Hi, the army's procurement office is about to open a tender for a small reconnaissance drone, and I want us in it. It's a handheld quadcopter: a soldier takes it out of a pouch, launches it from the hand and watches live video from a camera that looks forward. Expect 200 a year. They'll fly samples against the written requirements before they award anything, so I'd rather know early where we're thin.

What they ask for: ready to fly it weighs no more than 250 g. With the propellers turning it stays within 220 by 180 mm and 60 mm high, not counting a flexible aerial, and the body is at most 45 mm wide so that a gloved hand closes round it. It hovers for half an hour on one charge, finds and holds its position by itself in a steady wind of 60 km/h, and keeps control and video at 2 km in clear sight. It's used outdoors in dust and drizzle, in air up to 40 °C.

It'll get knocked about. A 20 N knock on any motor, from any side, mustn't leave it bent or let the blades touch each other, and the battery has to stay in when it's thrown against its holder with 10 N. Soldiers swap the battery without tools, and with the battery out the thing must be truly dead. A field workshop should be able to replace a broken motor with a small screwdriver. Software goes in over the micro USB leads they already own; the plug bodies are up to 8.5 by 10.6 mm.

# The design

## What half an hour in the air demands

Hover time and the 180 mm length settle the propeller. I size the hover for 214 g, which is 2.10 N, or 0.525 N a rotor.

A 3 inch (76.2 mm) disc has 0.00456 m². Its ideal power is 0.525^1.5 / √(2 × 1.2 × 0.00456) = 3.6 W. Small propellers turn about half their shaft power into that, so each shaft takes 7 W. With motor losses and electronics the craft draws about 41.6 W.

Two 18650 cells of 3.6 V and 3 Ah hold 21.6 Wh, and 21.6 / 41.6 gives 31.2 minutes to empty.

| Choice | Alternative | Why it loses |
|---|---|---|
| 3 inch propellers | 2.5 inch | Ideal power rises by 76.2 / 63.5 = 1.2; about 26 minutes |
| | 3.5 inch | 2 × 88.9 + 3.8 mm gap = 182 mm long, over 180 |
| Two 18650 cells, 97 g | Pouch cells at about 170 Wh/kg | 127 g for the same energy; the extra 30 g cuts hover to about 26 minutes |
| Cells one above the other | Cells abreast | See below |
| Fixed arms | Folding arms | The open craft already fits, and hinge play eats into a 3.8 mm gap |

The motors stand 80 mm apart fore and aft and 117 mm across. Diagonal pairs turn the same way.

## A battery as wide as the body

Abreast, the cells with sleeve, well walls and skin take about 43 mm. That is inside the 45 mm limit, but it leaves no room beside them for arm feet or motor boards. 

Stacked, the cells lie in a well 19.3 mm wide inside a 40 mm body. The arm feet clamp beside the lower cell and a motor board stands on edge on each side. The price is height: the deck lies 42 mm up.

The pack goes up through a belly hatch, and its XT30 plug mates as it is pushed home. A ribbon round the pack pulls it out again. Pulling the pack is the isolation switch.

## Direct drive

A 5,500 rpm/V motor gives 60 / (2π × 5,500) = 1.74 mN·m an ampere.

- **Hover:** 7 W at 19,000 rpm needs 3.5 mN·m, or 2 A.
- **Peak:** the 4 A limit gives 6.9 mN·m. That turns the propeller at about 26,000 rpm and lifts (26 / 19)² = 1.9 times the weight.
- **Supply:** four motors at 4 A plus electronics draw about 17 A. Cells and protection board are rated for 20 A.

Size 1106 outrunners are bought whole, with two 1.5 × 4 × 2 ball bearings. The propellers press on the 1.5 mm shaft, 0.05 mm tight over nearly 3 mm, and two M2 × 8 screws hold each hub to the bell.

## Arms that must keep their angle

Front and rear discs pass 3.8 mm apart. Each arm foot therefore sits on two tapered spigots of the tray, 14 mm apart. Two M2 screws clamp it between the tray's saddle and a rail of the inner cradle.

The worst sideways 20 N knock has a lever of about 52 mm to the spigots. With its direct share it puts about 81 N on one. Over 4.35 × 1.6 mm that is 12 MPa.

The arm is an oval of 12 × 7 mm. Its bore leaves 1.2 mm walls, which away from the powder slot keep 77% of the solid oval's vertical bending stiffness with 47% of its section. The motor leads run inside.

## Electronics round a full middle

The well fills the body up to the deck, so one combined board has no place. I split it in three: two motor boards of 46 × 21 mm beside the well, and a 26 mm flight board across the nose on silicone grommets. Its micro USB socket reaches 1.1 mm below the board's edge; flush with that edge, it would lie 1.4 mm beyond the point where the plug's body stops.

The camera looks through the nose. The satellite receiver and compass lie above it under the brow, where only plastic covers them. Air enters at the nose through a mesh and leaves through four slots in the tail. The video transmitter's heat sink fills a notch in the right flank, close beside the rear propeller.

Every lead is still, since the windings don't turn. Motor leads come up through the feet and plug into the board on their side. The supply leads pass round the well's rear wall.

## Two hundred a year

Moulds for eight printed parts make little sense at this number, and a one-piece hollow arm would need a core. Powder-printed nylon makes them all. It asks for 0.2 to 0.3 mm of play at mating faces, openings to let powder out, and brass inserts for the screws.

| Pieces | Material | Process |
|---|---|---|
| Tray, canopy, cradle, hatch, camera holder, pack cap, arms | PA12 | Nylon powder printing |
| Link strip, cell tab, plus lead | Steel DC01, nickel plated | Laser cut, bent, spot welded to the cells |
| Minus lead | Copper, tinned | Laser cut, bent, soldered |
| Cell liners, pole rings, pack insulator | Card | Laser cut |
| USB bung; inlet mesh; pads and lens gasket | Silicone; polyester fabric; foam | Laser cut |
| Motor boards, flight board | FR4, six layers | Etched, populated, varnished |
| Motors, propellers, cells, radios, camera, connectors, screws | Various | Bought |

## Building it and mending it

1. Screw each motor to its arm and set the arms on the spigots.
2. Fit the cradle with socket, radios, boards and camera. Lower it on the arms and drive eight screws from below.
3. Plug in the motors, lower the canopy and fit its four screws.
4. Press on the propellers and screw them to the motors' bells. Push in the pack last, so that no hand works at the blades of a live craft, and snap the hatch shut.

A broken motor is replaced together with its arm. With the pack out, the canopy's four screws and the eight arm screws come out, the motors are unplugged and the cradle lifts.

## Against the brief

| Target | Verdict |
|---|---|
| 250 g | Met: the pieces add up to about 214 g, to be weighed; the boards' transistors and chips aren't among them, and have 36 g left |
| 220 × 180 × 60 mm | Met: 193 × 156 × 50 mm |
| Body 45 mm wide | Met: 41 mm over the heat sink's fins |
| Half an hour's hover | To be tested: 31.2 minutes to empty leaves almost no reserve. Half an hour takes 20.8 of the 21.6 Wh at 214 g, and more with the boards' transistors and chips aboard; if the cells don't yield that by the landing at 6 V, the craft needs larger ones or less weight |
| 60 km/h wind | To be tested: drag of about 1.2 N (0.006 m², coefficient 1.2) needs 30° of tilt and 2.4 N of thrust, against 3.9 N in still air; but 8.3 m/s of the wind then blows through propellers whose pitch speed is 16.5 m/s, so the thrust left has to be worked out first |
| 2 km radio | To be tested |
| 40 °C, dust, drizzle | To be tested: boards are varnished and the inlet has a mesh, but the tail slots are open and need one too; the heat inside at 40 °C is still to be worked out |
| 20 N knock | To be tested: 12 MPa on a spigot; an estimated 29 MPa at the motor seat against about 45, with 0.9 mm of the 3.8 mm gap used |
| Battery held at 10 N | Met: tongues take 5.6 N and the latch 4.4 N; 5.6 × 34 = 190 N·mm over the ribbed hatch's 22 mm³ makes about 9 MPa, a tongue sees 2.8 × 2.25 / 0.86 = 7 MPa and the latch's arm 4.4 × 2.05 / 1.6 = 6 MPa, against about 45 |
| Battery swap without tools, dead when out | Met: button, ribbon and plug; a USB lead can still feed the processor, but no motor |
| Motor change with a screwdriver | Met with a spare arm that has its motor fitted: twelve M2 screws, plus the propeller's two |
| Micro USB | To be tested: the opening of 9 × 11.2 mm takes the plug's body, but the ledges that stop the bung also stop the body 3.1 mm in, 0.3 mm short of the flight board's socket, so full engagement must be tried with the army's leads |

Weak spots that stay open:

- **Full thrust late in the flight.** At 26,000 rpm the back voltage is 4.7 V. A pack at 6 V leaves 1.3 V to drive 4 A. That allows 0.32 Ω in motor, leads and controller; with more, the craft must land at a higher voltage.
- **Video antenna.** It stands in the tail's left corner, and the cells shade it toward the front right. If video fails at 2 km on that side, the antenna must move clear of them.
- **Compass.** It lies near the pack's current, so the flight board must work out that field from the measured current and subtract it. It is 20 µT in hover, so the heading must be proved at up to 17 A before release.
## Propellers that can cut or fly off

- **Propeller grip.** In soaked nylon the press fit may fall to about the 7 mN·m peak, and a propeller that slips can leave its shaft. That is why two M2 screws hold each hub to the motor's bell. They sit 2.5 mm from the axis, so the peak puts only 7 / (2 × 2.5) = 1.4 N on each. All eight weigh 2.6 g.
- **Blades.** They are unguarded, so the hand holds the body from below. The flight board keeps the motors' supply off until the soldier has called for a launch on the remote control and, within 10 s, it has felt an upward throw of at least 2.5 m/s and then 0.15 s of free fall. The call is needed because a soldier who jumps 2.5² / (2 × 9.81) = 0.32 m high with the craft in the hand gives it the same throw and fall. By then the craft is 2.5 × 0.15 − 9.81 × 0.15² / 2 = 0.26 m above the point where the hand let go. If it merely slips from the hand, the blades stay still. On the way down, thrust below half the weight that no longer lets the craft sink means that it has landed, and the supply goes off again. A craft on its back or in a bush may not show that, so a stop command from the remote control also switches the supply off, at any time.

How high a toss the motors need to catch the craft has to be tested, and so has the stop. Both hold up its release: no soldier gets a sample before they have been tried.

design.py (build123d, millimetres) builds the pieces and their assembly, and ends with product, the parts list, where each made piece names the folder of its shop programs. Its other words: bodies: what moves as one, the first standing still; joins: how the copies of a body hold; joints: a tree, each at 0 in the pose drawn; flexible: thin and springy; cables: drawn only; order: each copy with the way it comes from, and how far; show: about six seconds of the product at work; in_place: wound, tied or threaded where it sits; yearly: how many are made in a year; spec: the ratings, loads, sizes and flows of such a product; turn: leaves its place by turning; drives: what moves each axis; tools: tool points with their payload; balances: it walks, flies, swims or balances. Part 1 of 3:

FILE: design.py
"""Palm-sized reconnaissance quadcopter. +x points to the tail, -y to the left side, the belly lies on z = 0."""
import math

from build123d import *


# ---- Rotor axes
MOTOR_X, MOTOR_Y = 40, 58.5
REACH, ARM_ANGLE = math.hypot(MOTOR_X, MOTOR_Y), math.degrees(math.atan2(MOTOR_Y, MOTOR_X))
# name: side in x, side in y, hand (1 turns anticlockwise from above), angle at which the blades stand
ROTORS = {"front left": (-1, -1, -1, 135.5), "front right": (-1, 1, 1, 29.5), "rear right": (1, 1, -1, 135), "rear left": (1, -1, 1, 33)}
SIDES = (-1, 1)

# ---- Printed nylon and its fasteners
WALL, PLAY, LEAD_IN = 1.2, 0.25, 0.3
M2, M2_PITCH, M2_CLEAR, HEAD_POCKET = 2, 0.4, 2.4, 4.6
INSERT_D, INSERT_L, BOSS_D, POST_D = 3, 3, 5, 6.4

# ---- Canopy
RIM_Z, DECK_Z, BROW_Z = 12, 42, 50
NOSE_X, TAIL_X, RIM_Y, LEAN = -48, 48.5, 20, 4.2
FRONT_CREASE, REAR_CREASE, NOSE_TAPER, TAIL_TAPER = -22.5, 25, 0.19, 0.21
NOSE_TIP, TAIL_SHOULDER_Z = (-46, 31.5), 31
BROW_FRONT, BROW_BACK, BROW_FOOT, DECK_END = -36, -24.3, -20.5, 37.5
CORNER_R, BROW_R, DECK_EDGE_R, CREASE_R = 3, 2.5, 1.2, 1.5
NOSE_TIP_R, SHOULDER_R, BROW_BEVEL, BROW_BEVEL_R = 12, 4, (1, 1.5), 5  # blends of the side view
NOSE_SLOPE = math.atan2(BROW_FRONT - NOSE_TIP[0], BROW_Z - NOSE_TIP[1])
WINDOW_D, WINDOW_Z = 7.4, 37.2
ARCH_X, ARCH_L, ARCH_H = RIM_Y * MOTOR_X / MOTOR_Y, 20.6, 4.3
CANOPY_SCREWS = [(x, s * y) for x, y in ((-43.2, 12.3), (43.9, 11)) for s in SIDES]
CANOPY_BOSS_D, CANOPY_BOSS_H, CANOPY_SEAT_Z = 6, 5.5, 10
TAIL_VENT_YS, TAIL_VENT_Z, TAIL_VENT_L = (7.6, 10.2), 25.5, 7  # outlets of the cooling air
AERIAL_D, AERIAL_SLEEVE_D, AERIAL_COLLAR_D = 0.5, 1.4, 2.4
AERIAL_HOLE = Plane((TAIL_X, 4.8, 27.5), z_dir=(2, 0, 1))  # slants up through the tail

# ---- Arms: along x from the middle of the craft, about z = 0
ARM_W, ARM_H = 12, 7
# The foot lies along the craft, and these sizes are in its x and y. Two screws draw it down on two tapered spigots of the tray
FOOT_X0, FOOT_X1, FOOT_Y0, FOOT_Y1, FOOT_Z0, FOOT_Z1 = 0.4, 21.3, 11, 18.2, -3.2, 2
FOOT_SCREW_XS, FOOT_SCREW_Y, FOOT_RAMP, FOOT_PLAY = (4, 18), 14.7, 1.8, 0.2
SPIGOT_D, SPIGOT_TIP_D, SPIGOT_H = 4.6, 4.1, 1.6
BORE_START, BORE_END, TUNNEL_H = 31, 58, 1.4  # the neck beyond the bore is solid, but for the leads' tunnel
LEAD_WAY, LEAD_WAY_Z, RISER_R, RISER_L = (4.2, 2.4), -0.4, 19.4, 5.4  # the leads come up through the foot
POWDER_SLOT, POWDER_SLOT_R = (10, 4.2), 51  # underneath: lets the powder out and a tweezer in
PAD_D, PAD_Z1, MOTOR_ROOM_D, MOTOR_ROOM_R, CLIP_RELIEF_D, CLIP_RELIEF_H = 13.6, 1, 15.4, 0.5, 4.5, 1
PAD_EDGE_Z, PAD_SEAT_Z, PAD_SEAT_D, PAD_BOTTOM_D = -0.8, -2, 13.2, 9  # a dish as deep as the arm, with the screw heads sunk in it

# ---- Tray. Rows: z, half width amidships, front and rear crease, nose x and half width, tail x and half width
HULL = [(0, 14, -21, 22, -42, 10.6, 48.1, 9.8), (7.4, 19.4, -21, 22, -46.5, 13.1, 48.1, 13), (RIM_Z, 19.5, FRONT_CREASE, REAR_CREASE, -47.4, 14.7, 48.1, 14.6)]
FLOOR, LIP_H, LIP_T, FLANGE_T = 1.3, 2.2, 1, 1.2
# The feet are clamped between a saddle of the tray and a rail of the cradle
SADDLE_X, SADDLE_Z, BED_Z, RAIL_Y, RAIL_Z0, RAIL_Z = 21.2, 6.8, RIM_Z + FOOT_Z0, 18, RIM_Z + FOOT_Z1, 18.8
BAR_W, BAR_Z0, BAR_Z1 = 3, 8, 15  # carry the rails' torque to the two ends of the well
GUIDE_XS = (-18, -6, 6, 18)
NOTCH_X, NOTCH_W, NOTCH_Y = 11, 5.2, 13.2  # in the rails: the motor leads are laid in from the side
VENT_W, INLET_L, INLET_Z, MESH, MESH_R, MESH_T = 1.6, 15, 9.7, (18, 4), 1, 0.2  # the air comes in at the nose, through a mesh
USB_X, USB_OPENING, USB_R, USB_COLLAR = -38.5, (9, 11.2), 0.5, 1  # takes a micro USB plug's largest body, 8.5 x 10.6
BUNG_T, BUNG_Z, BUNG_GRIP, USB_LEDGE = 3, 0.1, 0.3, 0.8  # shuts that opening, and grips in the widest print
MOUTH_LEAD = 0.8  # chamfer round the battery's opening

# ---- Battery: two 18650 cells, one above the other, since the canopy is too narrow for two abreast
CELL_D, CELL_L, CELL_X0, CELL_Z0 = 18.4, 65, -29.5, 11.4
LINER_T, LINER_ANGLE = 0.2, 124  # fish paper on the side that faces the other cell and the protection board
CELL_PITCH = CELL_D + 2 * LINER_T
CELL_X1, CELL_Z1, WAIST_Z = CELL_X0 + CELL_L, CELL_Z0 + CELL_PITCH, CELL_Z0 + CELL_PITCH / 2
STRIP_T, STRIP_W, STRIP_BEND_R, SLEEVE_T, INSULATOR_T, CAP_T = 0.2, 7, 0.4, 0.2, 0.3, 1
TAB_METAL, LEAD_METAL = "steel DC01", "copper"  # steel where it is welded to a cell; the long lead would run hot in steel
LEAD_W, LEAD_FOOT, POLE_D, POLE_H = 3.6, 5.4, 6.6, 1.2
POLE_RING_D, POLE_RING_BORE = 17.6, 7.2
GUARD_Y, GUARD_T, GUARD_W, GUARD_SHORT = 7.1, 1, 6.4, 0.5
LAP_L, LAP_W, LAP_GAP = 4.5, 2.6, 1  # ends of the strips, folded onto the protection board's pads
BARRIER_T, BARRIER_PLAY = 1, 0.2  # rib of the cap between plus and minus
CAP_X = CELL_X1 + STRIP_T + CAP_T
PACK_X0, PACK_X1 = CELL_X0 - STRIP_T - INSULATOR_T - SLEEVE_T, CAP_X + SLEEVE_T
PACK_R, PACK_EDGE_R, SLEEVE_LIP = CELL_D / 2 + SLEEVE_T, 0.6, 2.5  # the sleeve shrinks over both ends
RIBBON_X, RIBBON_W, RIBBON_T, RIBBON_TAIL = 14, 8, 0.15, 30  # between the pack's middle and its plug, so that a pull doesn't cock it
# XT30 connector: 10.2 x 5.2, pins 5 apart
XT_W, XT_T, XT_PITCH, XT_CUP_D, XT_CUP_L, XT_BODY, XT_NOSE, XT_SHROUD = 10.2, 5.2, 5, 2.6, 3, 3.5, 5.5, 9.6
XT_X, XT_Z, XT_PLAY = 39.9, 11, 0.2  # XT_Z: where plug and socket meet
XT_CUP_Z = XT_Z - XT_BODY - XT_CUP_L
XT_BOARD_W, XT_BOARD_T, XT_BOARD_Z = 12.8, 1.6, XT_Z + XT_SHROUD  # the socket's solder board, whose ends take push and pull
CAP_BOX_X, CAP_BOX_Y, CAP_BOX_Z = XT_X + XT_T / 2 + XT_PLAY + 1, XT_W / 2 + 1.1, CELL_Z0 - CELL_D / 2 + 0.6
SOLDER_WINDOW = (3.4, XT_PITCH + LEAD_W + 0.4)

# ---- Cradle and hatch
CRADLE_T, CRADLE_Z = 1.1, FLOOR + 0.6  # it stands on the arms alone, clear of the floor
HEEL_L, HEEL_H = 3, 1  # its rear lower edge is bevelled, where the tray's sides close in
WELL_X0, WELL_X1, WELL_Y, WELL_LEAD = PACK_X0 - 0.3, PACK_X1 + 0.3, PACK_R + PLAY, (0.6, 2)
CRADLE_Y, BULKHEAD_X, ROOF_Z = WELL_Y + CRADLE_T, WELL_X0 - CRADLE_T, CELL_Z1 + PACK_R
TOWER_X, TOWER_Y, TOWER_Z0, TOWER_Z = CAP_BOX_X, CAP_BOX_Y + PLAY + CRADLE_T, 4.9, XT_BOARD_Z + XT_BOARD_T + CRADLE_T + 0.1
HATCH_Y, HATCH_NECK_Y, HATCH_END, HATCH_R, HATCH_LEAD = 10, 7.45, 46.6, 1.3, 0.6
RIB_Y0, RIB_Y1, RIB_T, RIB_H, NECK_RIB_H = 6, 9.4, 1, 5.6, 2.8
RIB_SLOPE = RIB_Y1 - RIB_T - RIB_Y0
TONGUE_Y, TONGUE_W, TONGUE_L = 6.8, 3.6, 2
SNAP_W, SNAP_T, SNAP_BARB, SNAP_HOOK, SNAP_TOP = 8, 1.1, 1.5, 8, 19.2  # the barb lies 1.3 over its sill, hooked back by 8 degrees
BUTTON_W, BUTTON_Z0, BUTTON_Z1 = 7, 8, 12
SILL_X, SILL_END, SILL_Y, SILL_Z, SILL_H, SILL_RAMP = 46.8, 48.9, 6.3, 16, 2.8, 1.8
BATTERY_PAD, BATTERY_PAD_R, BATTERY_PAD_T, BATTERY_PAD_XS = (10, 3), 1, 3, (-22, 29)  # squeezed to 2, near the hatch's two supports

# ---- Boards and modules
BOARD_T = 1
DRIVE_L, DRIVE_H, DRIVE_Y, DRIVE_Z, DRIVE_HOLE_D, PEG_D = 46, 21, 12, 29.5, M2_CLEAR, 1.9
DRIVE_HOLES = [(sx * 20.2, sy * 7.7) for sx in SIDES for sy in SIDES]
SUPPLY_X, SUPPLY_PITCH, DRIVE_SOCKET_X = 20.3, 5, -19.6
PHASE_X, PHASE_PITCH, PHASE_SOCKET, PHASE_WALL, PHASE_FLOOR, PHASE_GRIP, PHASE_LEAD_D = 3.2, 1.7, (5, 7.4, 1.8), 0.8, 0.3, 0.02, 1.1  # motor sockets, back to back
FLIGHT_W, FLIGHT_X, FLIGHT_Z, FLIGHT_HOLE_D = 26, -36, 17.5, 4
FLIGHT_HOLES = [(sx * 10, sy * 10) for sx in SIDES for sy in SIDES]  # 20 x 20 stack pattern
# JST SH sockets on the flight board: ways, x, y
FLIGHT_SOCKETS = {"nose": (10, 0, 9.2), "video": (4, -4.6, 3.4), "receiver": (4, 4.6, 3.4), "right drive": (6, -5, -2.4), "left drive": (6, 5, -2.4)}
SH_PITCH, SH_H, SH_T, SH_PLUG, SH_OFFSET, CORE_D = 1, 4.25, 2.9, 1.5, 0.45, 0.55
USB_SOCKET, USB_DROP = (7.5, 5.5, 2.7), 1.1  # its mouth reaches below the board's edge, close to where the bung's ledges stop a plug's body
GROMMET_D, GROMMET_FLANGE, GROMMET_FREE, SPACER_D = 5.4, 1, 1.2, 3  # flanges as fitted, and free
CAMERA_W, CAMERA_H, CAMERA_Z, CAMERA_BOARD, CAMERA_BLOCK, LENS_D, CAMERA_L = 14, 12, 36.6, 2, 8.4, 7, 8.8
HOLDER_T, HOLDER_SCREW_Y, HOOD_D, GASKET_D, GASKET_BORE = 1.2, 11.4, 11, 12, 8.6
GASKET_T, GASKET_SQUEEZED = 2, 1.35
CAMERA_LEAD_Y, CAMERA_LEAD_Z, CAMERA_NOTCH = -5.5, 31.4, (3.2, 1.6)
SHELF_Z = CAMERA_Z + CAMERA_H / 2 + 0.2 + 1
SATELLITE, SATELLITE_X = (9, 22, 4.4), -30.4
RADIO, RADIO_X, RADIO_Z = (12.5, 18, 3), 30.8, 24
SINK_X, SINK_Z, SINK_L, SINK_H, SINK_BASE, FINS, FIN_T, FIN_H = 32, 22.6, 14, 20, 1, 6, 0.8, 2.5
RADIO_BOARD, GROOVE_WALL, GROOVE_LAP = 1.4, 1.1, 2
WHIP_D, WHIP_L, WHIP_X, WHIP_Y, WHIP_FORK_H = 1.8, 13, 45.2, -11.2, 3  # in the tail's left corner, out of line with the cells

# ---- Motor, size 1106: z from its mounting face
MOTOR_Z, BELL_D, MOTOR_H, MOTOR_PCD = RIM_Z + PAD_Z1, 14.2, 13, 9
BASE_D, BASE_H, TUBE_D, GUARD_ANGLE = 12.4, 2.2, 5, 110
RING_Z0, RING_Z1, RING_T = 2.5, 10.3, 0.45
STATOR_D, STATOR_Z0, STATOR_H, TEETH, POLES, AIR_GAP = 11, 3.5, 6, 9, 12, 0.15
SHAFT_D, SHAFT_TOP, BEARING_D, BEARING_H, RACE_D = 1.5, 18.6, 4, 2, 2.4
BEARING_ZS = (0.9, STATOR_Z0 + STATOR_H - BEARING_H)
WASHER_T, CLIP_T, GROOVE_D = 0.2, 0.3, 1.1

# ---- Propeller, 3 x 1.5 inch, T-mount
HUB_D, HUB_H, HUB_HOLE_D, HUB_HOLE_PITCH, PROP_PITCH = 10, 6, M2 + 0.1, 5, 38
HUB_BORE, HUB_GRIP, HUB_GRIP_L = 1.6, 1.45, 3  # the lower part of the bore is 0.05 tight on the shaft, and still grips when the nylon is warm or wet
# Rows: radius, half chord, height of the chord's middle, thickness, camber
BLADE = [(1.8, 4.3, 3.2, 1.4, 0), (6, 4.5, 3.2, 1.3, 0.2), (12, 4.8, 3.2, 1.1, 0.4), (20, 4.95, 3.35, 0.85, 0.45),
         (28, 4.35, 3.55, 0.65, 0.35), (33.5, 3.45, 3.65, 0.5, 0.25), (38, 2.3, 3.7, 0.4, 0.15)]
AEROFOIL = {0.03: 0.5, 0.12: 0.85, 0.3: 1, 0.65: 0.72}  # share of the chord: share of the thickness
ROOT_RISE, TRAILING_EDGE = 4.8, 0.2  # ROOT_RISE: most that a chord can climb within the hub's height

UP = (Align.CENTER, Align.CENTER, Align.MIN)
DOWN = (Align.CENTER, Align.CENTER, Align.MAX)
FLIP = Location((0, 0, 0), (180, 0, 0))


def block(x0, x1, y0, y1, z0, z1):
    """A box between its six faces."""
    return Solid.make_box(abs(x1 - x0), abs(y1 - y0), abs(z1 - z0), Plane((min(x0, x1), min(y0, y1), min(z0, z1))))


def arm_place(sx, sy):
    return Location((0, 0, RIM_Z), math.degrees(math.atan2(sy * MOTOR_Y, sx * MOTOR_X)))


def nose_plane(depth):
    """Parallel to the sloping nose, at that depth behind the middle of the camera window; its z points out."""
    out = Vector(-math.cos(NOSE_SLOPE), 0, math.sin(NOSE_SLOPE))
    middle = Vector(NOSE_TIP[0] + (WINDOW_Z - NOSE_TIP[1]) * math.tan(NOSE_SLOPE), 0, WINDOW_Z)
    return Plane(middle - out * depth, x_dir=(0, -1, 0), z_dir=out)


def flank_plane(depth):
    """Parallel to the canopy's right rear flank, at that depth behind the middle of the heat sink's notch; its z points out."""
    along, lean = Vector(1, -TAIL_TAPER, 0).normalized(), math.radians(LEAN)
    level = Vector(-along.Y, along.X, 0)
    out, up = level * math.cos(lean) + Vector(0, 0, math.sin(lean)), Vector(0, 0, 1) - level * math.tan(lean)
    foot = Vector(SINK_X, RIM_Y - (SINK_X - REAR_CREASE) * TAIL_TAPER, RIM_Z)
    return Plane(foot + up * (SINK_Z - RIM_Z) - out * depth, x_dir=-along, z_dir=out)


def inlet_plane(depth):
    """On the upper facet of the tray's nose, that deep; its z points out."""
    (z0, x0), (z1, x1) = ((row[0], row[4]) for row in HULL[1:])
    out = Vector(z0 - z1, 0, x1 - x0).normalized()
    return Plane(Vector(x0 + (x1 - x0) * (INLET_Z - z0) / (z1 - z0), 0, INLET_Z) - out * depth, x_dir=(0, -1, 0), z_dir=out)


def side_plane(side, y):
    """Upright, y to that side of the middle, at the height of the motor boards; its z points out."""
    return Plane((0, side * y, DRIVE_Z), x_dir=(1, 0, 0), z_dir=(0, side, 0))


def front_plane(x, z):
    """Upright across the craft; its z points forward."""
    return Plane((x, 0, z), x_dir=(0, -1, 0), z_dir=(-1, 0, 0))


ARM_PLACES = [arm_place(sx, sy) for sx, sy, _, _ in ROTORS.values()]
MOTOR_PLACES = [place * Location((REACH, 0, PAD_Z1)) for place in ARM_PLACES]
MOTOR_SCREWS = [(MOTOR_PCD / 2 * math.cos(a), MOTOR_PCD / 2 * math.sin(a)) for a in map(math.radians, range(45, 360, 90))]
ROTOR_PLACES = [Location((sx * MOTOR_X, sy * MOTOR_Y, MOTOR_Z), angle) for sx, sy, _, angle in ROTORS.values()]
DRIVE_PLACES = [side_plane(s, DRIVE_Y).location for s in SIDES]
FLIGHT_PLACE = front_plane(FLIGHT_X, FLIGHT_Z).location
CAMERA_PLACE = front_plane(BULKHEAD_X, CAMERA_Z).location
PHASE_PLACES = [place * Location((0, 0, BOARD_T), turn) * Location((PHASE_X, 0)) for place in DRIVE_PLACES for turn in (180, 0)]
RECEIVER_PLACE = Location(Plane((RADIO_X, -CRADLE_Y, RADIO_Z), x_dir=(1, 0, 0), z_dir=(0, -1, 0)))
SINK_PLACE = flank_plane(WALL + SINK_BASE).location
TRANSMITTER_PLACE = SINK_PLACE * Location((0, 0, -RADIO[2]))
WHIP_PLACE = Location((WHIP_X, WHIP_Y, RIM_Z + CANOPY_BOSS_H))
STRIP_PLACE, XT_PLACE = Location(Plane.YZ.offset(CELL_X1)), Location((XT_X, 0, XT_Z))
# Faces of the cradle that screws go into; a motor board is screwed at its upper holes and pegged at its lower ones
DRIVE_SEATS = [place * Location((x, y)) for s, place in zip(SIDES, DRIVE_PLACES) for x, y in DRIVE_HOLES if s * y < 0]
FLIGHT_SEATS = [FLIGHT_PLACE * Location((x, y, -GROMMET_FLANGE)) for x, y in FLIGHT_HOLES]
HOLDER_SEATS = [CAMERA_PLACE * Location((s * HOLDER_SCREW_Y, 0)) for s in SIDES]
CRADLE_SEATS = DRIVE_SEATS + FLIGHT_SEATS + HOLDER_SEATS
ARM_SCREWS = [(sx * x, sy * FOOT_SCREW_Y) for sx, sy, _, _ in ROTORS.values() for x in FOOT_SCREW_XS]
RAIL_SEATS = [Location((x, y, RAIL_Z)) for x, y in ARM_SCREWS]


# ================================================================ Airframe
def rim_outline(inset, nose, tail):
    """Corners of the canopy's plan at its rim, between x = nose and x = tail."""
    half = [(nose, RIM_Y - (FRONT_CREASE - nose) * NOSE_TAPER), (FRONT_CREASE, RIM_Y), (REAR_CREASE, RIM_Y), (tail, RIM_Y - (tail - REAR_CREASE) * TAIL_TAPER)]
    return [(x, inset - y) for x, y in half] + [(x, y - inset) for x, y in half[::-1]]


def flanks(inset):
    """The canopy's leaning sides, running on past nose, tail and brow."""
    with BuildPart() as sides:
        with BuildSketch(Plane.XY.offset(RIM_Z)):
            Polygon(*rim_outline(inset, NOSE_X - 8, TAIL_X + 8), align=None)
        extrude(amount=BROW_Z + 4 - RIM_Z, taper=LEAN)
        fillet([e for e in sides.edges() if e.bounding_box().size.Z > 10 and NOSE_X < e.center().X < TAIL_X], CREASE_R)
    return sides.part


def canopy_body(inset):
    """The canopy as one solid, inset from its skin."""
    back, down = BROW_BEVEL
    bevel, shoulder = (BROW_FRONT - down * math.tan(NOSE_SLOPE), BROW_Z - down), (TAIL_X, TAIL_SHOULDER_Z)
    foot, crest = (BROW_FOOT, DECK_Z), (BROW_BACK, BROW_Z)
    blends = {shoulder: SHOULDER_R - inset, foot: BROW_R + inset, crest: BROW_R - inset, bevel: BROW_BEVEL_R - inset, NOSE_TIP: NOSE_TIP_R - inset}
    with BuildPart() as body:
        add(flanks(inset))
        with BuildSketch(Plane.XZ) as profile:
            Polygon((NOSE_X, 0), (TAIL_X, 0), shoulder, (DECK_END, DECK_Z), foot, crest, (BROW_FRONT + back, BROW_Z), bevel, NOSE_TIP, (NOSE_X, RIM_Z - 2), align=None)
            if inset:
                offset(amount=-inset, kind=Kind.INTERSECTION)
            for corner, radius in blends.items():
                fillet(profile.vertices().sort_by_distance((*corner, 0))[0], radius)
        extrude(amount=2 * RIM_Y, both=True, mode=Mode.INTERSECT)
        # the four upright corners, then the edge that runs all round deck and brow
        fillet([e for e in body.edges() if abs(e.center().X) > DECK_END + 2 and abs(e.center().Y) > RIM_Y / 2 and e.center().Z > RIM_Z + 1], CORNER_R - inset)
        if not inset:
            fillet(body.edges().sort_by_distance((DECK_END, 0, DECK_Z))[0], DECK_EDGE_R)
    return body.part


def corner_blocks(grow):
    """Plan of the four screw bosses, each tied into its corner of the canopy."""
    with BuildSketch(Plane.XY.offset(RIM_Z)) as plan:
        r = CANOPY_BOSS_D / 2 + grow
        for x, y in CANOPY_SCREWS:
            with Locations((x + math.copysign(8 - r, x), y + math.copysign(8 - r, y))):
                RectangleRounded(16, 16, r)
    return plan.sketch


def make_canopy():
    with BuildPart() as room:
        add(canopy_body(WALL))
        extrude(corner_blocks(0), amount=CANOPY_BOSS_H, mode=Mode.SUBTRACT)
        with BuildSketch(Plane(WHIP_PLACE)):  # fork of the video antenna, open toward the middle
            with Locations((-WHIP_D / 2 - WALL, WHIP_D)):
                Rectangle(BOSS_D + 2, BOSS_D + 2, align=(Align.MIN, Align.MAX))
            with Locations((0, WHIP_D)):
                SlotCenterToCenter(2 * WHIP_D, WHIP_D + FOOT_PLAY, rotation=90, mode=Mode.SUBTRACT)
        extrude(amount=WHIP_FORK_H, mode=Mode.SUBTRACT)
    with BuildPart() as canopy:
        add(canopy_body(0))
        add(room.part, mode=Mode.SUBTRACT)
        with BuildSketch(Plane.XZ):  # an arch over each arm
            with Locations(*[(s * ARCH_X, RIM_Z) for s in SIDES]):
                Ellipse(ARCH_L / 2, ARCH_H)
        extrude(amount=2 * RIM_Y, both=True, mode=Mode.SUBTRACT)
        with Locations(nose_plane(0)):  # camera window
            CounterSinkHole(WINDOW_D / 2, WINDOW_D / 2 + LEAD_IN, 2 * WALL, 90)
        with Locations(*[Location((x, y, RIM_Z), (180, 0, 0)) for x, y in CANOPY_SCREWS]):  # seats of the inserts
            CounterSinkHole(INSERT_D / 2, INSERT_D / 2 + LEAD_IN, INSERT_L + 1.3, 90)
        with Locations(AERIAL_HOLE):
            Hole(AERIAL_SLEEVE_D / 2 + 0.2, 2 * WALL)
        with BuildSketch(Plane.YZ.offset(TAIL_X)):
            with Locations(*[(s * y, TAIL_VENT_Z) for y in TAIL_VENT_YS for s in SIDES]):
                SlotOverall(TAIL_VENT_L, VENT_W, rotation=90)
            with Locations((0, RIM_Z)):  # notch for the hatch's sill and barb
                RectangleRounded(2 * (SILL_Y + PLAY), 2 * (SNAP_TOP + 0.8 - RIM_Z), 1)
        extrude(amount=-2 * WALL, mode=Mode.SUBTRACT)
        with BuildSketch(flank_plane(0)):  # notch for the heat sink
            with Locations((0, SINK_H / 2 + LEAD_IN)):
                RectangleRounded(SINK_L + 2 * LEAD_IN, 2 * SINK_H, LEAD_IN, align=(Align.CENTER, Align.MAX))
        extrude(amount=2 * WALL, both=True, mode=Mode.SUBTRACT)
    return canopy.part


def hull(inset):
    """The tray as one solid, inset from its skin."""
    with BuildPart() as body:
        for z, y, front, rear, nose, nose_y, tail, tail_y in HULL:
            half = [(nose + inset, nose_y - inset), (front, y - inset), (rear, y - inset), (tail - inset, tail_y - inset)]
            if inset and z == 0:  # the floor's top, where the sloping sides have spread a little
                z, half = FLOOR, [(x, w + 0.4) for x, w in half]
            elif inset and z == RIM_Z:
                z -= FLANGE_T
            with BuildSketch(Plane.XY.offset(z)) as plan:
                Polygon(*[(x, -w) for x, w in half], *[(x, w) for x, w in half[::-1]], align=None)
                fillet([v for v in plan.vertices() if abs(v.X) > 35], CORNER_R - inset)
        loft(ruled=True)
    return body.part


def lip_plan(inset):
    with BuildSketch(Plane.XY.offset(RIM_Z)) as plan:
        Polygon(*rim_outline(inset, NOSE_X + inset + 0.2, TAIL_X - inset), align=None)
    return plan.sketch


def hatch_plan(grow):
    with BuildSketch() as plan:
        half = [(WELL_X0 - grow, HATCH_Y + grow), (WELL_X1 + 0.3 + grow, HATCH_Y + grow), (WELL_X1 + 3.5 + grow, HATCH_NECK_Y + grow), (HATCH_END + grow, HATCH_NECK_Y + grow)]
        Polygon(*[(x, -y) for x, y in half], *[(x, y) for x, y in half[::-1]], align=None)
        fillet(plan.vertices(), HATCH_R + grow)
    return plan.sketch


def arm_oval(grow):
    """The oval of an arm, from its foot to the motor's axis; ramps lead from the foot's flat faces up to its full height."""
    with BuildPart() as oval:
        with BuildSketch(Plane.YZ):
            Ellipse(ARM_W / 2 + grow, ARM_H / 2 + grow)
        extrude(amount=REACH)
        with BuildSketch(Plane.YZ.rotated((0, 0, -ARM_ANGLE))):
            top, bottom, wall = FOOT_Z1 + grow, FOOT_Z0, RIM_Y + PLAY
            Polygon((-ARM_W, -ARM_H), (wall + 2 * ARM_H, -ARM_H), (wall, bottom), (FOOT_SCREW_Y, bottom), (FOOT_SCREW_Y, top), (FOOT_Y1, top),
                    (FOOT_Y1 + 2 * FOOT_RAMP, top + 2 * FOOT_RAMP), (-ARM_W, ARM_H), align=None)
        extrude(amount=REACH, both=True, mode=Mode.SUBTRACT)
    return oval.part


def arm_beds():
    """What the saddles leave free: a trough on each side for the feet, and the ways of the arms through its wall."""
    with BuildPart() as beds:
        add(block(-FOOT_X1 - FOOT_PLAY, FOOT_X1 + FOOT_PLAY, -FOOT_Y1 - FOOT_PLAY, FOOT_Y1 + FOOT_PLAY, BED_Z, RAIL_Z))
        oval = arm_oval(FOOT_PLAY)
        for place, (_, _, hand, _) in zip(ARM_PLACES, ROTORS.values()):
            add(place * (oval if hand < 0 else mirror(oval, Plane.XZ, mode=Mode.PRIVATE)))
    return beds.part


def sill_z(x):
    """Height of the sloping face on which the hatch's barb hooks."""
    return SILL_Z - (x - SILL_X) * math.tan(math.radians(SNAP_HOOK))


def make_tray():
    lip_inset, slot_y, usb_top = WALL + PLAY + 0.15, SNAP_W / 2 + 0.5, BUNG_Z + BUNG_T + USB_LEDGE
    with BuildPart() as fittings:  # saddles, screw posts and the collar of the USB opening, clear of the cradle
        add(block(-SADDLE_X, SADDLE_X, -RIM_Y, RIM_Y, SADDLE_Z, RIM_Z))
        Box(2 * WELL_X1, 2 * (CRADLE_Y + PLAY), 2 * DECK_Z, mode=Mode.SUBTRACT)
        with Locations(*CANOPY_SCREWS, *ARM_SCREWS):
            Cylinder(POST_D / 2, RIM_Z, align=UP)
        with BuildSketch():
            with Locations((USB_X, 0)):
                RectangleRounded(*(size + 2 * USB_COLLAR for size in USB_OPENING), USB_R + USB_COLLAR)
        extrude(amount=usb_top)
        add(hull(0), mode=Mode.INTERSECT)
    with BuildPart() as mouth:  # the battery's opening, with its lead-in
        extrude(hatch_plan(PLAY), amount=FLOOR)
        loft([hatch_plan(PLAY + MOUTH_LEAD), hatch_plan(PLAY).moved(Location((0, 0, MOUTH_LEAD)))], ruled=True)
    with BuildPart() as tray:
        add(hull(0))
        extrude(lip_plan(lip_inset), amount=LIP_H)  # lip that locates the canopy
        add(hull(WALL + 0.1), mode=Mode.SUBTRACT)
        extrude(lip_plan(lip_inset + LIP_T), amount=LIP_H, both=True, mode=Mode.SUBTRACT)
        extrude(corner_blocks(PLAY), amount=LIP_H, mode=Mode.SUBTRACT)
        add(block(-SADDLE_X - 2 * PLAY, SADDLE_X + 2 * PLAY, -RIM_Y, RIM_Y, RIM_Z, RAIL_Z), mode=Mode.SUBTRACT)
        add(block(SADDLE_X, SINK_X + SINK_L / 2 + 2, 0, RIM_Y, RIM_Z, RAIL_Z), mode=Mode.SUBTRACT)  # under the heat sink
        add(fittings.part)
        add(arm_beds(), mode=Mode.SUBTRACT)
        with Locations(*[(x, y, BED_Z) for x, y in ARM_SCREWS]):  # spigots that set the angle of each arm
            Cone(SPIGOT_D / 2, SPIGOT_TIP_D / 2, SPIGOT_H, align=UP)
        for spots, seat in ((ARM_SCREWS, SADDLE_Z), (CANOPY_SCREWS, CANOPY_SEAT_Z)):
            with Locations(*[Location((x, y, 0)) * FLIP for x, y in spots]):
                CounterBoreHole(M2_CLEAR / 2, HEAD_POCKET / 2, seat, seat + 4)
        add(mouth.part, mode=Mode.SUBTRACT)
        add(block(SILL_X, SILL_END, -SILL_Y, SILL_Y, RIM_Z - FLANGE_T, SNAP_TOP))  # frame of the sill
        with BuildSketch(Plane.XZ):  # thumb slot in the tail, and the sill across it, with the ramp that bends the snap aside as the hatch is pushed home
            with Locations((HATCH_END - 2, 0)):
                Rectangle(5, DECK_Z, align=Align.MIN)
            Polygon((SILL_X, SILL_Z), (SILL_X, SILL_Z - 0.6), (SILL_X + SILL_RAMP, SILL_Z - SILL_H), (SILL_END, SILL_Z - SILL_H), (SILL_END, sill_z(SILL_END)), align=None, mode=Mode.SUBTRACT)
        extrude(amount=slot_y, both=True, mode=Mode.SUBTRACT)
        with BuildSketch(inlet_plane(0)):  # air inlet, in the recess of its mesh
            SlotOverall(INLET_L, VENT_W)
        extrude(amount=-3 * WALL, mode=Mode.SUBTRACT)
        with BuildSketch(inlet_plane(MESH_T)):
            RectangleRounded(*(size + FOOT_PLAY for size in MESH), MESH_R)
        extrude(amount=WALL, mode=Mode.SUBTRACT)
        for ledge, height in ((0, BUNG_Z + BUNG_T), (USB_LEDGE, usb_top)):  # USB opening; two ledges stop the bung
            with BuildSketch():
                with Locations((USB_X, 0)):
                    RectangleRounded(USB_OPENING[0], USB_OPENING[1] - 2 * ledge, USB_R)
            extrude(amount=height, mode=Mode.SUBTRACT)
    return tray.part


def make_arm():
    """Front left and rear right."""
    foot_plane = Plane.XY.rotated((0, 0, -ARM_ANGLE))
    with BuildPart() as bore:
        with BuildSketch(Plane.YZ.offset(BORE_START)):
            Ellipse(ARM_W / 2 - WALL, ARM_H / 2 - WALL)
        extrude(amount=BORE_END - BORE_START)
        with BuildSketch(Plane.YZ.offset(BORE_END - 1)):
            with Locations((0, PAD_Z1 + TUNNEL_H / 2)):
                RectangleRounded(LEAD_WAY[0], TUNNEL_H, 0.5)
        extrude(amount=REACH - PAD_D / 2 + 1.5 - BORE_END)
        with BuildSketch(Plane.YZ.offset(RISER_R)):
            with Locations((0, LEAD_WAY_Z)):
                RectangleRounded(*LEAD_WAY, 1)
        extrude(amount=BORE_START - RISER_R)
        with BuildSketch(Plane.XY.offset(LEAD_WAY_Z)):
            with Locations((RISER_R, 0)):
                RectangleRounded(RISER_L, LEAD_WAY[0] + FOOT_PLAY, 1.2)
        extrude(amount=ARM_H)
    with BuildPart() as room:
        with Locations((REACH, 0, PAD_Z1)):
            Cylinder(MOTOR_ROOM_D / 2, ARM_H, align=UP)
        fillet(room.edges().sort_by(Axis.Z)[0], MOTOR_ROOM_R)
    with BuildPart() as arm:
        add(arm_oval(0))
        with BuildSketch(foot_plane.offset(FOOT_Z0)):
            with Locations((FOOT_X0, FOOT_Y0)):
                RectangleRounded(FOOT_X1 - FOOT_X0, FOOT_Y1 - FOOT_Y0, 0.8, align=Align.MIN)
        extrude(amount=FOOT_Z1 - FOOT_Z0)
        with BuildSketch(Plane.XZ.shift_origin((REACH, 0, 0))):  # motor pad
            Polygon((0, PAD_Z1), (0, -ARM_H / 2 - 0.1), (PAD_BOTTOM_D / 2, -ARM_H / 2 - 0.1), (PAD_SEAT_D / 2, PAD_SEAT_Z), (PAD_D / 2, PAD_EDGE_Z), (PAD_D / 2, PAD_Z1), align=None)
        revolve(axis=Axis((REACH, 0, 0), (0, 0, 1)))
        add(room.part, mode=Mode.SUBTRACT)
        add(bore.part, mode=Mode.SUBTRACT)
        with BuildSketch():
            with Locations((POWDER_SLOT_R, 0)):
                SlotOverall(*POWDER_SLOT)
        extrude(amount=-ARM_H, mode=Mode.SUBTRACT)
        with Locations((REACH, 0, PAD_Z1)):  # motor face: four M2 on a 9 mm circle
            Hole(CLIP_RELIEF_D / 2, CLIP_RELIEF_H)
            with Locations(*MOTOR_SCREWS):
                Hole(M2 / 2 + 0.1, ARM_H)
        with Locations(*[(REACH + x, y, PAD_SEAT_Z) for x, y in MOTOR_SCREWS]):
            Cylinder(HEAD_POCKET / 2 - 0.1, ARM_H, align=DOWN, mode=Mode.SUBTRACT)
        with Locations(*[foot_plane.location * Location((x, FOOT_SCREW_Y, FOOT_Z0)) for x in FOOT_SCREW_XS]):  # seats of the spigots, deeper than they are high
            deeper = (SPIGOT_H + FOOT_PLAY) / SPIGOT_H
            Cone(SPIGOT_D / 2, (SPIGOT_D - (SPIGOT_D - SPIGOT_TIP_D) * deeper) / 2, SPIGOT_H * deeper, align=UP, mode=Mode.SUBTRACT)
            Cylinder(M2_CLEAR / 2, ARM_H, align=UP, mode=Mode.SUBTRACT)
    return arm.part


def make_arm_mirrored():
    """Front right and rear left."""
    with BuildPart() as arm:
        add(make_arm())
        mirror(about=Plane.XZ, mode=Mode.REPLACE)
    return arm.part


def well_section(grow, x):
    """The battery well seen from ahead: open below, arched above."""
    with BuildSketch(Plane.YZ.offset(x)) as section:
        with Locations((0, ROOF_Z - WELL_Y)):
            Circle(WELL_Y + grow)
            Rectangle(2 * (WELL_Y + grow), ROOF_Z - WELL_Y - CRADLE_Z, align=(Align.CENTER, Align.MAX))
    return section.sketch


def transmitter_jaws():
    """Two brackets that hold the video transmitter by its edges, off the wall of the battery well."""
    length, height, _ = RADIO
    with BuildPart() as jaws:
        with BuildSketch(TRANSMITTER_PLACE * Location((GROOVE_WALL / 2, 0, RADIO_BOARD + 0.1 + GROOVE_WALL))):
            Rectangle(length + GROOVE_WALL, height + 2 * (FOOT_PLAY + GROOVE_WALL))
            Rectangle(2 * length, height - 2 * GROOVE_LAP, mode=Mode.SUBTRACT)
        extrude(amount=-length)
        add(block(0, WELL_X1 + CRADLE_T, WELL_Y - 2, RIM_Y, RIM_Z + PLAY, DECK_Z), mode=Mode.INTERSECT)
    return jaws.part


def make_cradle():
    screwed = [(x, DRIVE_Z + v) for x, v in DRIVE_HOLES if v > 0]
    pegged = [(x, DRIVE_Z + v) for x, v in DRIVE_HOLES if v < 0]
    peg_end, (lead, lead_h), pin_top = DRIVE_Y + BOARD_T + 0.6, WELL_LEAD, XT_BOARD_Z + XT_CUP_L + 0.5
    with BuildPart() as cradle:
        extrude(well_section(CRADLE_T, BULKHEAD_X), amount=WELL_X1 + CRADLE_T - BULKHEAD_X)
        with BuildSketch(Plane.XZ):  # under the deck and the tail's slope, and over the tray's sides
            top = DECK_Z - WALL - PLAY
            Polygon((WELL_X0, top), (DECK_END - WALL, top), (TAIL_X - WALL, top - DECK_Z + TAIL_SHOULDER_Z), (TAIL_X, DECK_Z), (WELL_X0, DECK_Z), align=None)
            heel = WELL_X1 + CRADLE_T
            Polygon((heel - HEEL_L, CRADLE_Z), (heel, CRADLE_Z), (heel, CRADLE_Z + HEEL_H), align=None)
        extrude(amount=RIM_Y, both=True, mode=Mode.SUBTRACT)
        add(block(WELL_X1, TOWER_X, -TOWER_Y, TOWER_Y, TOWER_Z0, TOWER_Z))  # tower of the battery socket
        with BuildSketch(front_plane(WELL_X0, CAMERA_Z)):  # the camera's backing
            RectangleRounded(CAMERA_W + 2, CAMERA_H, 1)
            SlotCenterToCenter(2 * HOLDER_SCREW_Y, BOSS_D)
        extrude(amount=CRADLE_T)
        with Locations(front_plane(BULKHEAD_X, CAMERA_Z)):
            with Locations(*[(s * HOLDER_SCREW_Y, 0) for s in SIDES]):
                Cylinder(BOSS_D / 2, INSERT_L + 1.8, align=DOWN)
        with BuildSketch(front_plane(WELL_X0, FLIGHT_Z)):  # posts of the flight board
            with Locations(*FLIGHT_HOLES):
                Circle(BOSS_D / 2)
        extrude(amount=WELL_X0 - FLIGHT_X - GROMMET_FLANGE)
        add(block(-SADDLE_X, SADDLE_X, -RAIL_Y, RAIL_Y, RAIL_Z0, RAIL_Z))  # rails
        with BuildSketch(Plane.XZ):  # bars; the left rear one is the receiver's ledge too
            for s, end in ((-1, BULKHEAD_X), (1, WELL_X1 + CRADLE_T)):
                foot, bend = s * (SADDLE_X + 2 * PLAY), s * (SADDLE_X + BAR_W)
                corners = [(s * SADDLE_X, RAIL_Z0), (foot, RAIL_Z0), (foot, BAR_Z0), (end, BAR_Z0), (end, BAR_Z1), (bend, BAR_Z1), (bend, RAIL_Z - 1), (s * SADDLE_X, RAIL_Z)]
                Polygon(*corners[::s], align=None)
        extrude(amount=CRADLE_Y + BAR_W, both=True)
        with BuildSketch(Plane.XY.offset(RAIL_Z0)):  # gussets between rails and bars
            half = [(-SADDLE_X - BAR_W, CRADLE_Y + BAR_W), (-SADDLE_X, CRADLE_Y + 2 * BAR_W), (SADDLE_X, CRADLE_Y + 2 * BAR_W), (SADDLE_X + BAR_W, CRADLE_Y + BAR_W)]
            Polygon(*[(x, -y) for x, y in half], *half[::-1], align=None)
        extrude(amount=RAIL_Z - 1 - RAIL_Z0)
        with Locations(*[(x, s * (RAIL_Y - 0.7), RAIL_Z) for x in GUIDE_XS for s in SIDES]):  # guides that keep the radio leads off the canopy
            Box(3, 1, 3.4, align=UP)
        with BuildSketch(Plane.XY.offset(RAIL_Z0)):  # notches of the motor leads
            with GridLocations(2 * NOTCH_X, 2 * (NOTCH_Y + RAIL_Y / 2), 2, 2):
                RectangleRounded(NOTCH_W, RAIL_Y, 1.5)
        extrude(amount=RAIL_Z - RAIL_Z0, mode=Mode.SUBTRACT)
        add(transmitter_jaws())
        with Locations(TRANSMITTER_PLACE * Location((-RADIO[0] / 2, 0, -0.1))):  # the transmitter slides in from behind, up to a stop
            Box(2 * RADIO[0], RADIO[1] + 2 * FOOT_PLAY, RADIO_BOARD + 0.2, align=UP, mode=Mode.SUBTRACT)
            Box(2 * RADIO[0], RADIO[1] - 2 * GROOVE_LAP, 2 * RADIO[2], align=UP, mode=Mode.SUBTRACT)
        with Locations(SINK_PLACE * Location((0, 0, -PLAY))):
            Box(SINK_L + 2 * PLAY, SINK_H + 2 * WALL, FIN_H, align=UP, mode=Mode.SUBTRACT)
        with BuildSketch(Plane.XZ):  # seats of the motor boards
            with Locations(*screwed, *pegged):
                Circle(BOSS_D / 2)
            with Locations(*pegged):  # the lower ones run down into the rails
                Rectangle(BOSS_D, BOSS_D, align=(Align.CENTER, Align.MAX))
        extrude(amount=DRIVE_Y, both=True)
        with BuildSketch(Plane.XZ):
            with Locations(*pegged):
                Circle(PEG_D / 2)
        extrude(amount=peg_end, both=True)
        chamfer([e for e in cradle.edges() if abs(abs(e.center().Y) - peg_end) < 0.01 and abs(e.center().Z - pegged[0][1]) < 1.1 and e.geom_type == GeomType.CIRCLE], LEAD_IN)
        extrude(well_section(0, WELL_X0), amount=WELL_X1 - WELL_X0, mode=Mode.SUBTRACT)
        with BuildSketch(Plane.XY.offset(CRADLE_Z)):  # lead-in all round the well
            with Locations(((WELL_X0 + WELL_X1) / 2, 0)):
                Rectangle(WELL_X1 - WELL_X0 + 2 * lead, 2 * (WELL_Y + lead))
        extrude(amount=lead_h, taper=math.degrees(math.atan2(lead, lead_h)), mode=Mode.SUBTRACT)
        with BuildSketch(Plane.YZ.offset(RIBBON_X)):  # relief for the pack's ribbon
            with Locations((0, CELL_Z0)):
                SlotCenterToCenter(2 * CELL_PITCH, 2 * (WELL_Y + RIBBON_T), rotation=90)
        extrude(amount=RIBBON_W / 2 + 1, both=True, mode=Mode.SUBTRACT)
        add(block(WELL_X1 - 1, TOWER_X, -TOWER_Y + CRADLE_T, TOWER_Y - CRADLE_T, 0, XT_Z + 1.5), mode=Mode.SUBTRACT)  # room for the pack's cap
        with BuildSketch(Plane.XZ):  # and for the hatch's ribs, with a ramp that leads the pack's tail in
            Polygon((WELL_X1 - 1, 0), (TOWER_X, 0), (TOWER_X, TOWER_Z0), (WELL_X1 + 2, TOWER_Z0), (WELL_X1, TOWER_Z0 + 3.5), (WELL_X1 - 1, TOWER_Z0 + 3.5), align=None)
        extrude(amount=HATCH_NECK_Y + 2 * PLAY, both=True, mode=Mode.SUBTRACT)
        back = XT_X + XT_T / 2 + XT_PLAY  # the XT30 socket slides in from the well, the ends of its board in two grooves
        add(block(WELL_X1 - 1, back, -XT_W / 2 - XT_PLAY, XT_W / 2 + XT_PLAY, XT_Z, XT_BOARD_Z), mode=Mode.SUBTRACT)
        add(block(WELL_X1 - 1, back, -XT_BOARD_W / 2 - 0.1, XT_BOARD_W / 2 + 0.1, XT_BOARD_Z, XT_BOARD_Z + XT_BOARD_T + 0.1), mode=Mode.SUBTRACT)
        with BuildSketch(Plane.XZ):
            Polygon((WELL_X1 - 1, XT_BOARD_Z), (back, XT_BOARD_Z), (back, pin_top), (WELL_X1 + lead, pin_top), (WELL_X1, pin_top + lead_h), (WELL_X1 - 1, pin_top + lead_h), align=None)
        extrude(amount=XT_W / 2 - 0.6, both=True, mode=Mode.SUBTRACT)
        with BuildSketch(Plane.XZ):  # windows: air for the motor boards, and less weight
            with Locations((0, DRIVE_Z)):
                RectangleRounded(33, 13, 3)
            with Locations((0, 7.4)):
                RectangleRounded(36, 7, 3)
            with Locations((SUPPLY_X, DRIVE_Z)):
                RectangleRounded(4, 8.6, 1.5)
        extrude(amount=RIM_Y, both=True, mode=Mode.SUBTRACT)
        with BuildSketch(Plane.XY.offset(CELL_Z1)):
            with GridLocations(14, 0, 3, 1):
                RectangleRounded(9, 11, 2)
        extrude(amount=CELL_D, mode=Mode.SUBTRACT)
        for s in SIDES:  # notches for the hatch's tongues
            add(block(BULKHEAD_X - 1, WELL_X0 + 1, s * (TONGUE_Y - TONGUE_W / 2 - 0.4), s * (TONGUE_Y + TONGUE_W / 2 + 0.4), 0, FLOOR + WALL + 0.6), mode=Mode.SUBTRACT)
        with Locations(*RAIL_SEATS):  # inserts of the arm screws, set from above on a shoulder against which the screws draw them
            Cylinder(INSERT_D / 2, INSERT_L, align=DOWN, mode=Mode.SUBTRACT)
            Cylinder(M2 / 2 + 0.1, RAIL_Z - RAIL_Z0, align=DOWN, mode=Mode.SUBTRACT)
            Cone(INSERT_D / 2, INSERT_D / 2 + LEAD_IN, LEAD_IN, align=DOWN, mode=Mode.SUBTRACT)
        with Locations(*CRADLE_SEATS):  # seats of the inserts, blind, so that no metal faces the cells
            Cylinder(INSERT_D / 2, INSERT_L + 0.1, align=DOWN, mode=Mode.SUBTRACT)
            Cone(INSERT_D / 2, INSERT_D / 2 + LEAD_IN, LEAD_IN, align=DOWN, mode=Mode.SUBTRACT)
            with Locations((0, 0, -INSERT_L - 0.1)):
                Cone(0.6, INSERT_D / 2, 0.7, align=DOWN, mode=Mode.SUBTRACT)
    return cradle.part


def make_hatch():
    with BuildPart() as hatch:
        extrude(hatch_plan(0), amount=FLOOR)
        chamfer(hatch.edges().group_by(Axis.Z)[-1], HATCH_LEAD)
        for s in SIDES:  # tongues that lie on the tray's floor
            with BuildSketch(Plane.XZ.offset(s * TONGUE_Y)):
                root, tip, z = WELL_X0 + 2.5, WELL_X0 - PLAY - TONGUE_L, FLOOR + 0.05
                Polygon((WELL_X0, FLOOR / 2), (root, FLOOR / 2), (root, FLOOR), (root - 1, z + WALL), (tip, z + WALL), (tip, z + LEAD_IN), (tip + LEAD_IN, z), (WELL_X0, z), align=None)
            extrude(amount=TONGUE_W / 2, both=True)
        with BuildSketch(Plane.YZ.offset(WELL_X0 + 2)):  # ribs that reach up beside the cell; their 45 degree faces carry the pads
            for s in SIDES:
                inner, top = RIB_Y1 - RIB_T, FLOOR + RIB_H
                corners = [(s * RIB_Y0, FLOOR), (s * RIB_Y1, FLOOR), (s * RIB_Y1, top - LEAD_IN), (s * (RIB_Y1 - LEAD_IN), top), (s * inner, top - RIB_T / 2), (s * inner, FLOOR + RIB_SLOPE)]
                Polygon(*corners[::s], align=None)
        extrude(amount=CELL_X1 - WELL_X0 - 2)
        for s in SIDES:  # they run on beside the pack's cap, so that the snap's root stays square
            with BuildSketch(Plane.XZ.offset(s * (HATCH_NECK_Y - RIB_T / 2))):
                end, top = HATCH_END - HATCH_LEAD, FLOOR + NECK_RIB_H
                Polygon((CELL_X1 - 1, FLOOR / 2), (end, FLOOR / 2), (end, FLOOR), (end - 2, top), (PACK_X1 + 1.6, top), (PACK_X1 + 0.3, FLOOR + 1.9), (CELL_X1 - 1, FLOOR + 1.9), align=None)
            extrude(amount=RIB_T / 2, both=True)
        with BuildSketch(Plane.XZ):  # snap arm
            x, tip = HATCH_END - SNAP_T, HATCH_END + SNAP_BARB
            Polygon((x - 0.8, FLOOR), (x - 0.8, FLOOR / 2), (HATCH_END, FLOOR / 2), (HATCH_END, sill_z(HATCH_END)), (tip, sill_z(tip)), (tip, sill_z(tip) + 0.6),
                    (HATCH_END - 0.3, SNAP_TOP), (x + 0.4, SNAP_TOP), (x, SILL_Z), (x, FLOOR + 1.2), align=None)
        extrude(amount=SNAP_W / 2, both=True)
        with BuildSketch(Plane.XZ):  # its button; the pads push the hatch open when it is pressed
            Polygon((HATCH_END, BUTTON_Z0 - 1), (TAIL_X, BUTTON_Z0), (TAIL_X, BUTTON_Z1 - LEAD_IN), (TAIL_X - LEAD_IN, BUTTON_Z1), (HATCH_END, BUTTON_Z1), align=None)
        extrude(amount=BUTTON_W / 2, both=True)
        with BuildSketch(Plane.XY.offset(FLOOR)):  # recess for the ribbon's tail
            with Locations((RIBBON_X - RIBBON_TAIL / 2, 0)):
                RectangleRounded(RIBBON_TAIL + RIBBON_W + 4, RIBBON_W + 2, 2)
        extrude(amount=-2 * RIBBON_T, mode=Mode.SUBTRACT)
        with BuildSketch():  # thumb grip, where it is pressed shut
            with Locations((HATCH_END - 7, 0)):
                with GridLocations(2.2, 0, 3, 1):
                    SlotOverall(9, 1, rotation=90)
        extrude(amount=0.3, mode=Mode.SUBTRACT)
    return hatch.part

def make_camera_holder():
    face = BULKHEAD_X - CAMERA_BOARD - HOLDER_T
    shelf_end = SATELLITE_X + SATELLITE[0] / 2
    with BuildPart() as holder:
        with BuildSketch(front_plane(BULKHEAD_X, CAMERA_Z)):
            with Locations((0, -CAMERA_H / 2)):
                Rectangle(CAMERA_W + 2.4, SHELF_Z - CAMERA_Z + CAMERA_H / 2, align=(Align.CENTER, Align.MIN))
            SlotCenterToCenter(2 * HOLDER_SCREW_Y, BOSS_D)
        extrude(amount=BULKHEAD_X - face)
        with Locations(front_plane(face, CAMERA_Z)):  # hood, cut to the slope of the nose
            Cylinder(HOOD_D / 2, 12, align=UP)
        split(bisect_by=nose_plane(WALL + GASKET_SQUEEZED), keep=Keep.BOTTOM)
        shelf_y = SATELLITE[1] / 2 + 0.1
        add(block(face, shelf_end, -shelf_y - 1, shelf_y + 1, SHELF_Z - 1, SHELF_Z))  # shelf of the satellite module
        for s in SIDES:
            add(block(face, shelf_end - 2, s * shelf_y, s * (shelf_y + 1), SHELF_Z, SHELF_Z + 1))
        with Locations(front_plane(BULKHEAD_X, CAMERA_Z)):
            Box(CAMERA_W + 0.4, CAMERA_H + 0.4, CAMERA_BOARD, align=UP, mode=Mode.SUBTRACT)
            Cylinder(CAMERA_BLOCK / 2 + 0.1, CAMERA_BOARD + 3.2, align=UP, mode=Mode.SUBTRACT)
            Cylinder(LENS_D / 2 + 0.3, 20, align=UP, mode=Mode.SUBTRACT)
            with Locations(*[(s * HOLDER_SCREW_Y, 0) for s in SIDES]):
                Cylinder(M2_CLEAR / 2, 20, mode=Mode.SUBTRACT)
        with BuildSketch(front_plane(BULKHEAD_X, CAMERA_Z - CAMERA_H / 2)):  # notch for the camera's lead and its joints, open below
            with Locations((-CAMERA_LEAD_Y, 0)):
                RectangleRounded(CAMERA_NOTCH[0], 2 * CAMERA_NOTCH[1], 0.5)
        extrude(amount=CAMERA_L, mode=Mode.SUBTRACT)
    return holder.part


def make_lens_gasket():
    """Foam ring that the canopy squeezes against the hood; it keeps dust and stray light from the lens."""
    with BuildPart() as gasket:
        with BuildSketch():
            Circle(GASKET_D / 2)
            Circle(GASKET_BORE / 2, mode=Mode.SUBTRACT)
        extrude(amount=GASKET_T)
    return gasket.part


def make_battery_pad():
    with BuildPart() as pad:
        with BuildSketch():
            RectangleRounded(*BATTERY_PAD, BATTERY_PAD_R)
        extrude(amount=BATTERY_PAD_T)
    return pad.part


def make_usb_bung():
    """Its front edge stands clear of the sloping nose, where a nail lifts it out."""
    with BuildPart() as bung:
        with BuildSketch():
            RectangleRounded(*(size + 2 * BUNG_GRIP for size in USB_OPENING), USB_R + BUNG_GRIP)
        extrude(amount=BUNG_T)
    return bung.part


def make_inlet_mesh():
    """Water-repellent polyester, with adhesive round its edge."""
    with BuildPart() as mesh:
        with BuildSketch():
            RectangleRounded(*MESH, MESH_R)
        extrude(amount=MESH_T)
    return mesh.part


# ================================================================ Propellers, bought
def blade_line(row, hand, share):
    """The point of a blade's mean line at that share of the chord from the leading edge: across, up."""
    radius, half, middle, _, camber = row
    rise = min(ROOT_RISE, PROP_PITCH * half / (math.pi * radius))
    return hand * half * (1 - 2 * share), middle + rise * (0.5 - share) + 4 * camber * share * (1 - share)


def propeller(hand):
    """hand 1 lifts when it turns anticlockwise from above."""
    with BuildPart() as blade:
        for row in BLADE:
            depths = {share: depth * row[3] for share, depth in AEROFOIL.items()} | {1: TRAILING_EDGE}
            mean = [(*blade_line(row, hand, share), depth) for share, depth in depths.items()]
            upper, lower = ([(y, z + way * depth / 2) for y, z, depth in mean] for way in (1, -1))
            with BuildSketch(Plane.YZ.offset(row[0])):
                with BuildLine():
                    Spline(*upper[::-1], blade_line(row, hand, 0), *lower)
                    Line(lower[-1], upper[-1])
                make_face()
        loft()
    with BuildPart() as prop:
        Cylinder(HUB_D / 2, HUB_H, align=UP)
        with PolarLocations(0, 2):
            add(blade.part)
        with Locations((0, 0, HUB_H)):
            CounterBoreHole(HUB_GRIP / 2, HUB_BORE / 2, HUB_H - HUB_GRIP_L, HUB_H)
            with GridLocations(HUB_HOLE_PITCH, 0, 2, 1):  # T-mount holes, for the screws into the bell
                Hole(HUB_HOLE_D / 2, HUB_H)
        Cone(HUB_BORE / 2 + 0.2, HUB_GRIP / 2, LEAD_IN, align=UP, mode=Mode.SUBTRACT)
    return prop.part


def make_propeller_cw():
    return propeller(-1)


def make_propeller_ccw():
    return propeller(1)


# ================================================================ Motor, bought whole
def ring(outer, inner, z0, z1):
    with BuildPart() as part:
        with BuildSketch(Plane.XY.offset(z0)):
            Circle(outer / 2)
            Circle(inner / 2, mode=Mode.SUBTRACT)
        extrude(amount=z1 - z0)
    return part.part


def make_motor_base():
    with BuildPart() as base:
        with BuildSketch():
            Circle(BELL_D / 2 + 0.1)  # lead guard, on the side of the arm
            spread = BELL_D * math.tan(math.radians(GUARD_ANGLE / 2))
            Polygon((0, 0), (-BELL_D, spread), (-BELL_D, -spread), align=None, mode=Mode.INTERSECT)
            Circle(BASE_D / 2)
        extrude(amount=BASE_H)
        Cylinder(TUBE_D / 2, STATOR_Z0 + STATOR_H, align=UP)
        Cylinder(BEARING_D / 2 - 0.4, MOTOR_H, align=UP, mode=Mode.SUBTRACT)
        Cylinder(BEARING_D / 2, BEARING_ZS[0] + BEARING_H, align=UP, mode=Mode.SUBTRACT)
        with Locations((0, 0, BEARING_ZS[1])):
            Cylinder(BEARING_D / 2, BEARING_H, align=UP, mode=Mode.SUBTRACT)
        with Locations(*MOTOR_SCREWS):
            Cylinder(M2 / 2, BASE_H, align=UP, mode=Mode.SUBTRACT)
        add(block(-BELL_D, -3.2, -1.7, 1.7, 0, 1.3), mode=Mode.SUBTRACT)  # way of the three leads
        add(block(-5.2, -3.2, -1.7, 1.7, 0, BASE_H), mode=Mode.SUBTRACT)
    return base.part


def stator_plan():
    with BuildSketch(Plane.XY.offset(STATOR_Z0)) as plan:
        Circle(STATOR_D / 2)
        Circle(STATOR_D / 2 - 0.45, mode=Mode.SUBTRACT)
        with PolarLocations(STATOR_D / 2, TEETH, 180 / TEETH):
            Rectangle(2, 0.8, mode=Mode.SUBTRACT)
        with PolarLocations(STATOR_D * 0.36, TEETH):
            Rectangle(STATOR_D * 0.23, 0.9)
        Circle(TUBE_D / 2 + 0.55)
        Circle(TUBE_D / 2, mode=Mode.SUBTRACT)
    return plan.sketch


def make_motor_stator():
    with BuildPart() as stator:
        extrude(stator_plan(), amount=STATOR_H)
    return stator.part


def make_motor_winding():
    inner, length, end_turn = TUBE_D / 2 + 0.7, 1.7, 0.8
    with BuildPart() as coil:
        with BuildSketch(Plane.YZ.offset(inner)):
            with Locations((0, STATOR_Z0 + STATOR_H / 2)):
                RectangleRounded(2.1, STATOR_H + 2 * end_turn, 0.9)
                Rectangle(0.9, STATOR_H, mode=Mode.SUBTRACT)
        extrude(amount=length)
    with BuildPart() as winding:
        with PolarLocations(0, TEETH):
            add(coil.part)
        add(ring(2 * inner + 2.2, 2 * inner + 0.8, BASE_H + 0.2, STATOR_Z0 - 0.4))  # links between the coils, and the star point
        add(block(-5, -3.6, -1.5, 1.5, 0.1, BASE_H + 0.4))  # ends of the three phases
    return winding.part


def make_motor_bearing_outer():
    return ring(BEARING_D, RACE_D + 0.1, 0, BEARING_H)


def make_motor_bearing_inner():
    return ring(RACE_D, SHAFT_D, 0, BEARING_H)


def make_motor_shaft():
    with BuildPart() as shaft:
        with Locations((0, 0, 0.1)):
            Cylinder(SHAFT_D / 2, SHAFT_TOP - 0.1, align=UP)
        chamfer(shaft.edges().group_by(Axis.Z)[-1], 0.2)
        add(ring(2 * SHAFT_D, GROOVE_D, BEARING_ZS[0] - WASHER_T - CLIP_T, BEARING_ZS[0] - WASHER_T), mode=Mode.SUBTRACT)
    return shaft.part


def make_motor_cap():
    r, inner = BELL_D / 2, BELL_D / 2 - RING_T
    with BuildPart() as cap:
        with BuildSketch(Plane.XZ):
            Polygon((SHAFT_D / 2, BEARING_ZS[1] + BEARING_H), (RACE_D / 2, BEARING_ZS[1] + BEARING_H), (RACE_D / 2, RING_Z1 + 0.4), (inner - 1.1, RING_Z1 + 0.4),
                    (inner - 0.6, RING_Z1 - 0.5), (inner, RING_Z1 - 0.5), (inner, RING_Z1), (r, RING_Z1), (r, RING_Z1 + 0.7), (r - 1.3, MOTOR_H - 0.9),
                    (4, MOTOR_H - 0.5), (4, MOTOR_H), (SHAFT_D / 2, MOTOR_H), align=None)
        revolve(axis=Axis.Z)
        with BuildSketch():  # air windows between four spokes
            for k in range(4):
                SlotArc(Edge.make_circle(5.15, start_angle=90 * k + 25, end_angle=90 * k + 65), 1.7)
        extrude(amount=MOTOR_H, mode=Mode.SUBTRACT)
        with Locations((0, 0, MOTOR_H)), PolarLocations(HUB_HOLE_PITCH / 2, 4):  # T-mount: four M2 on a 5 mm circle
            Hole(M2 / 2, 3)
    return cap.part
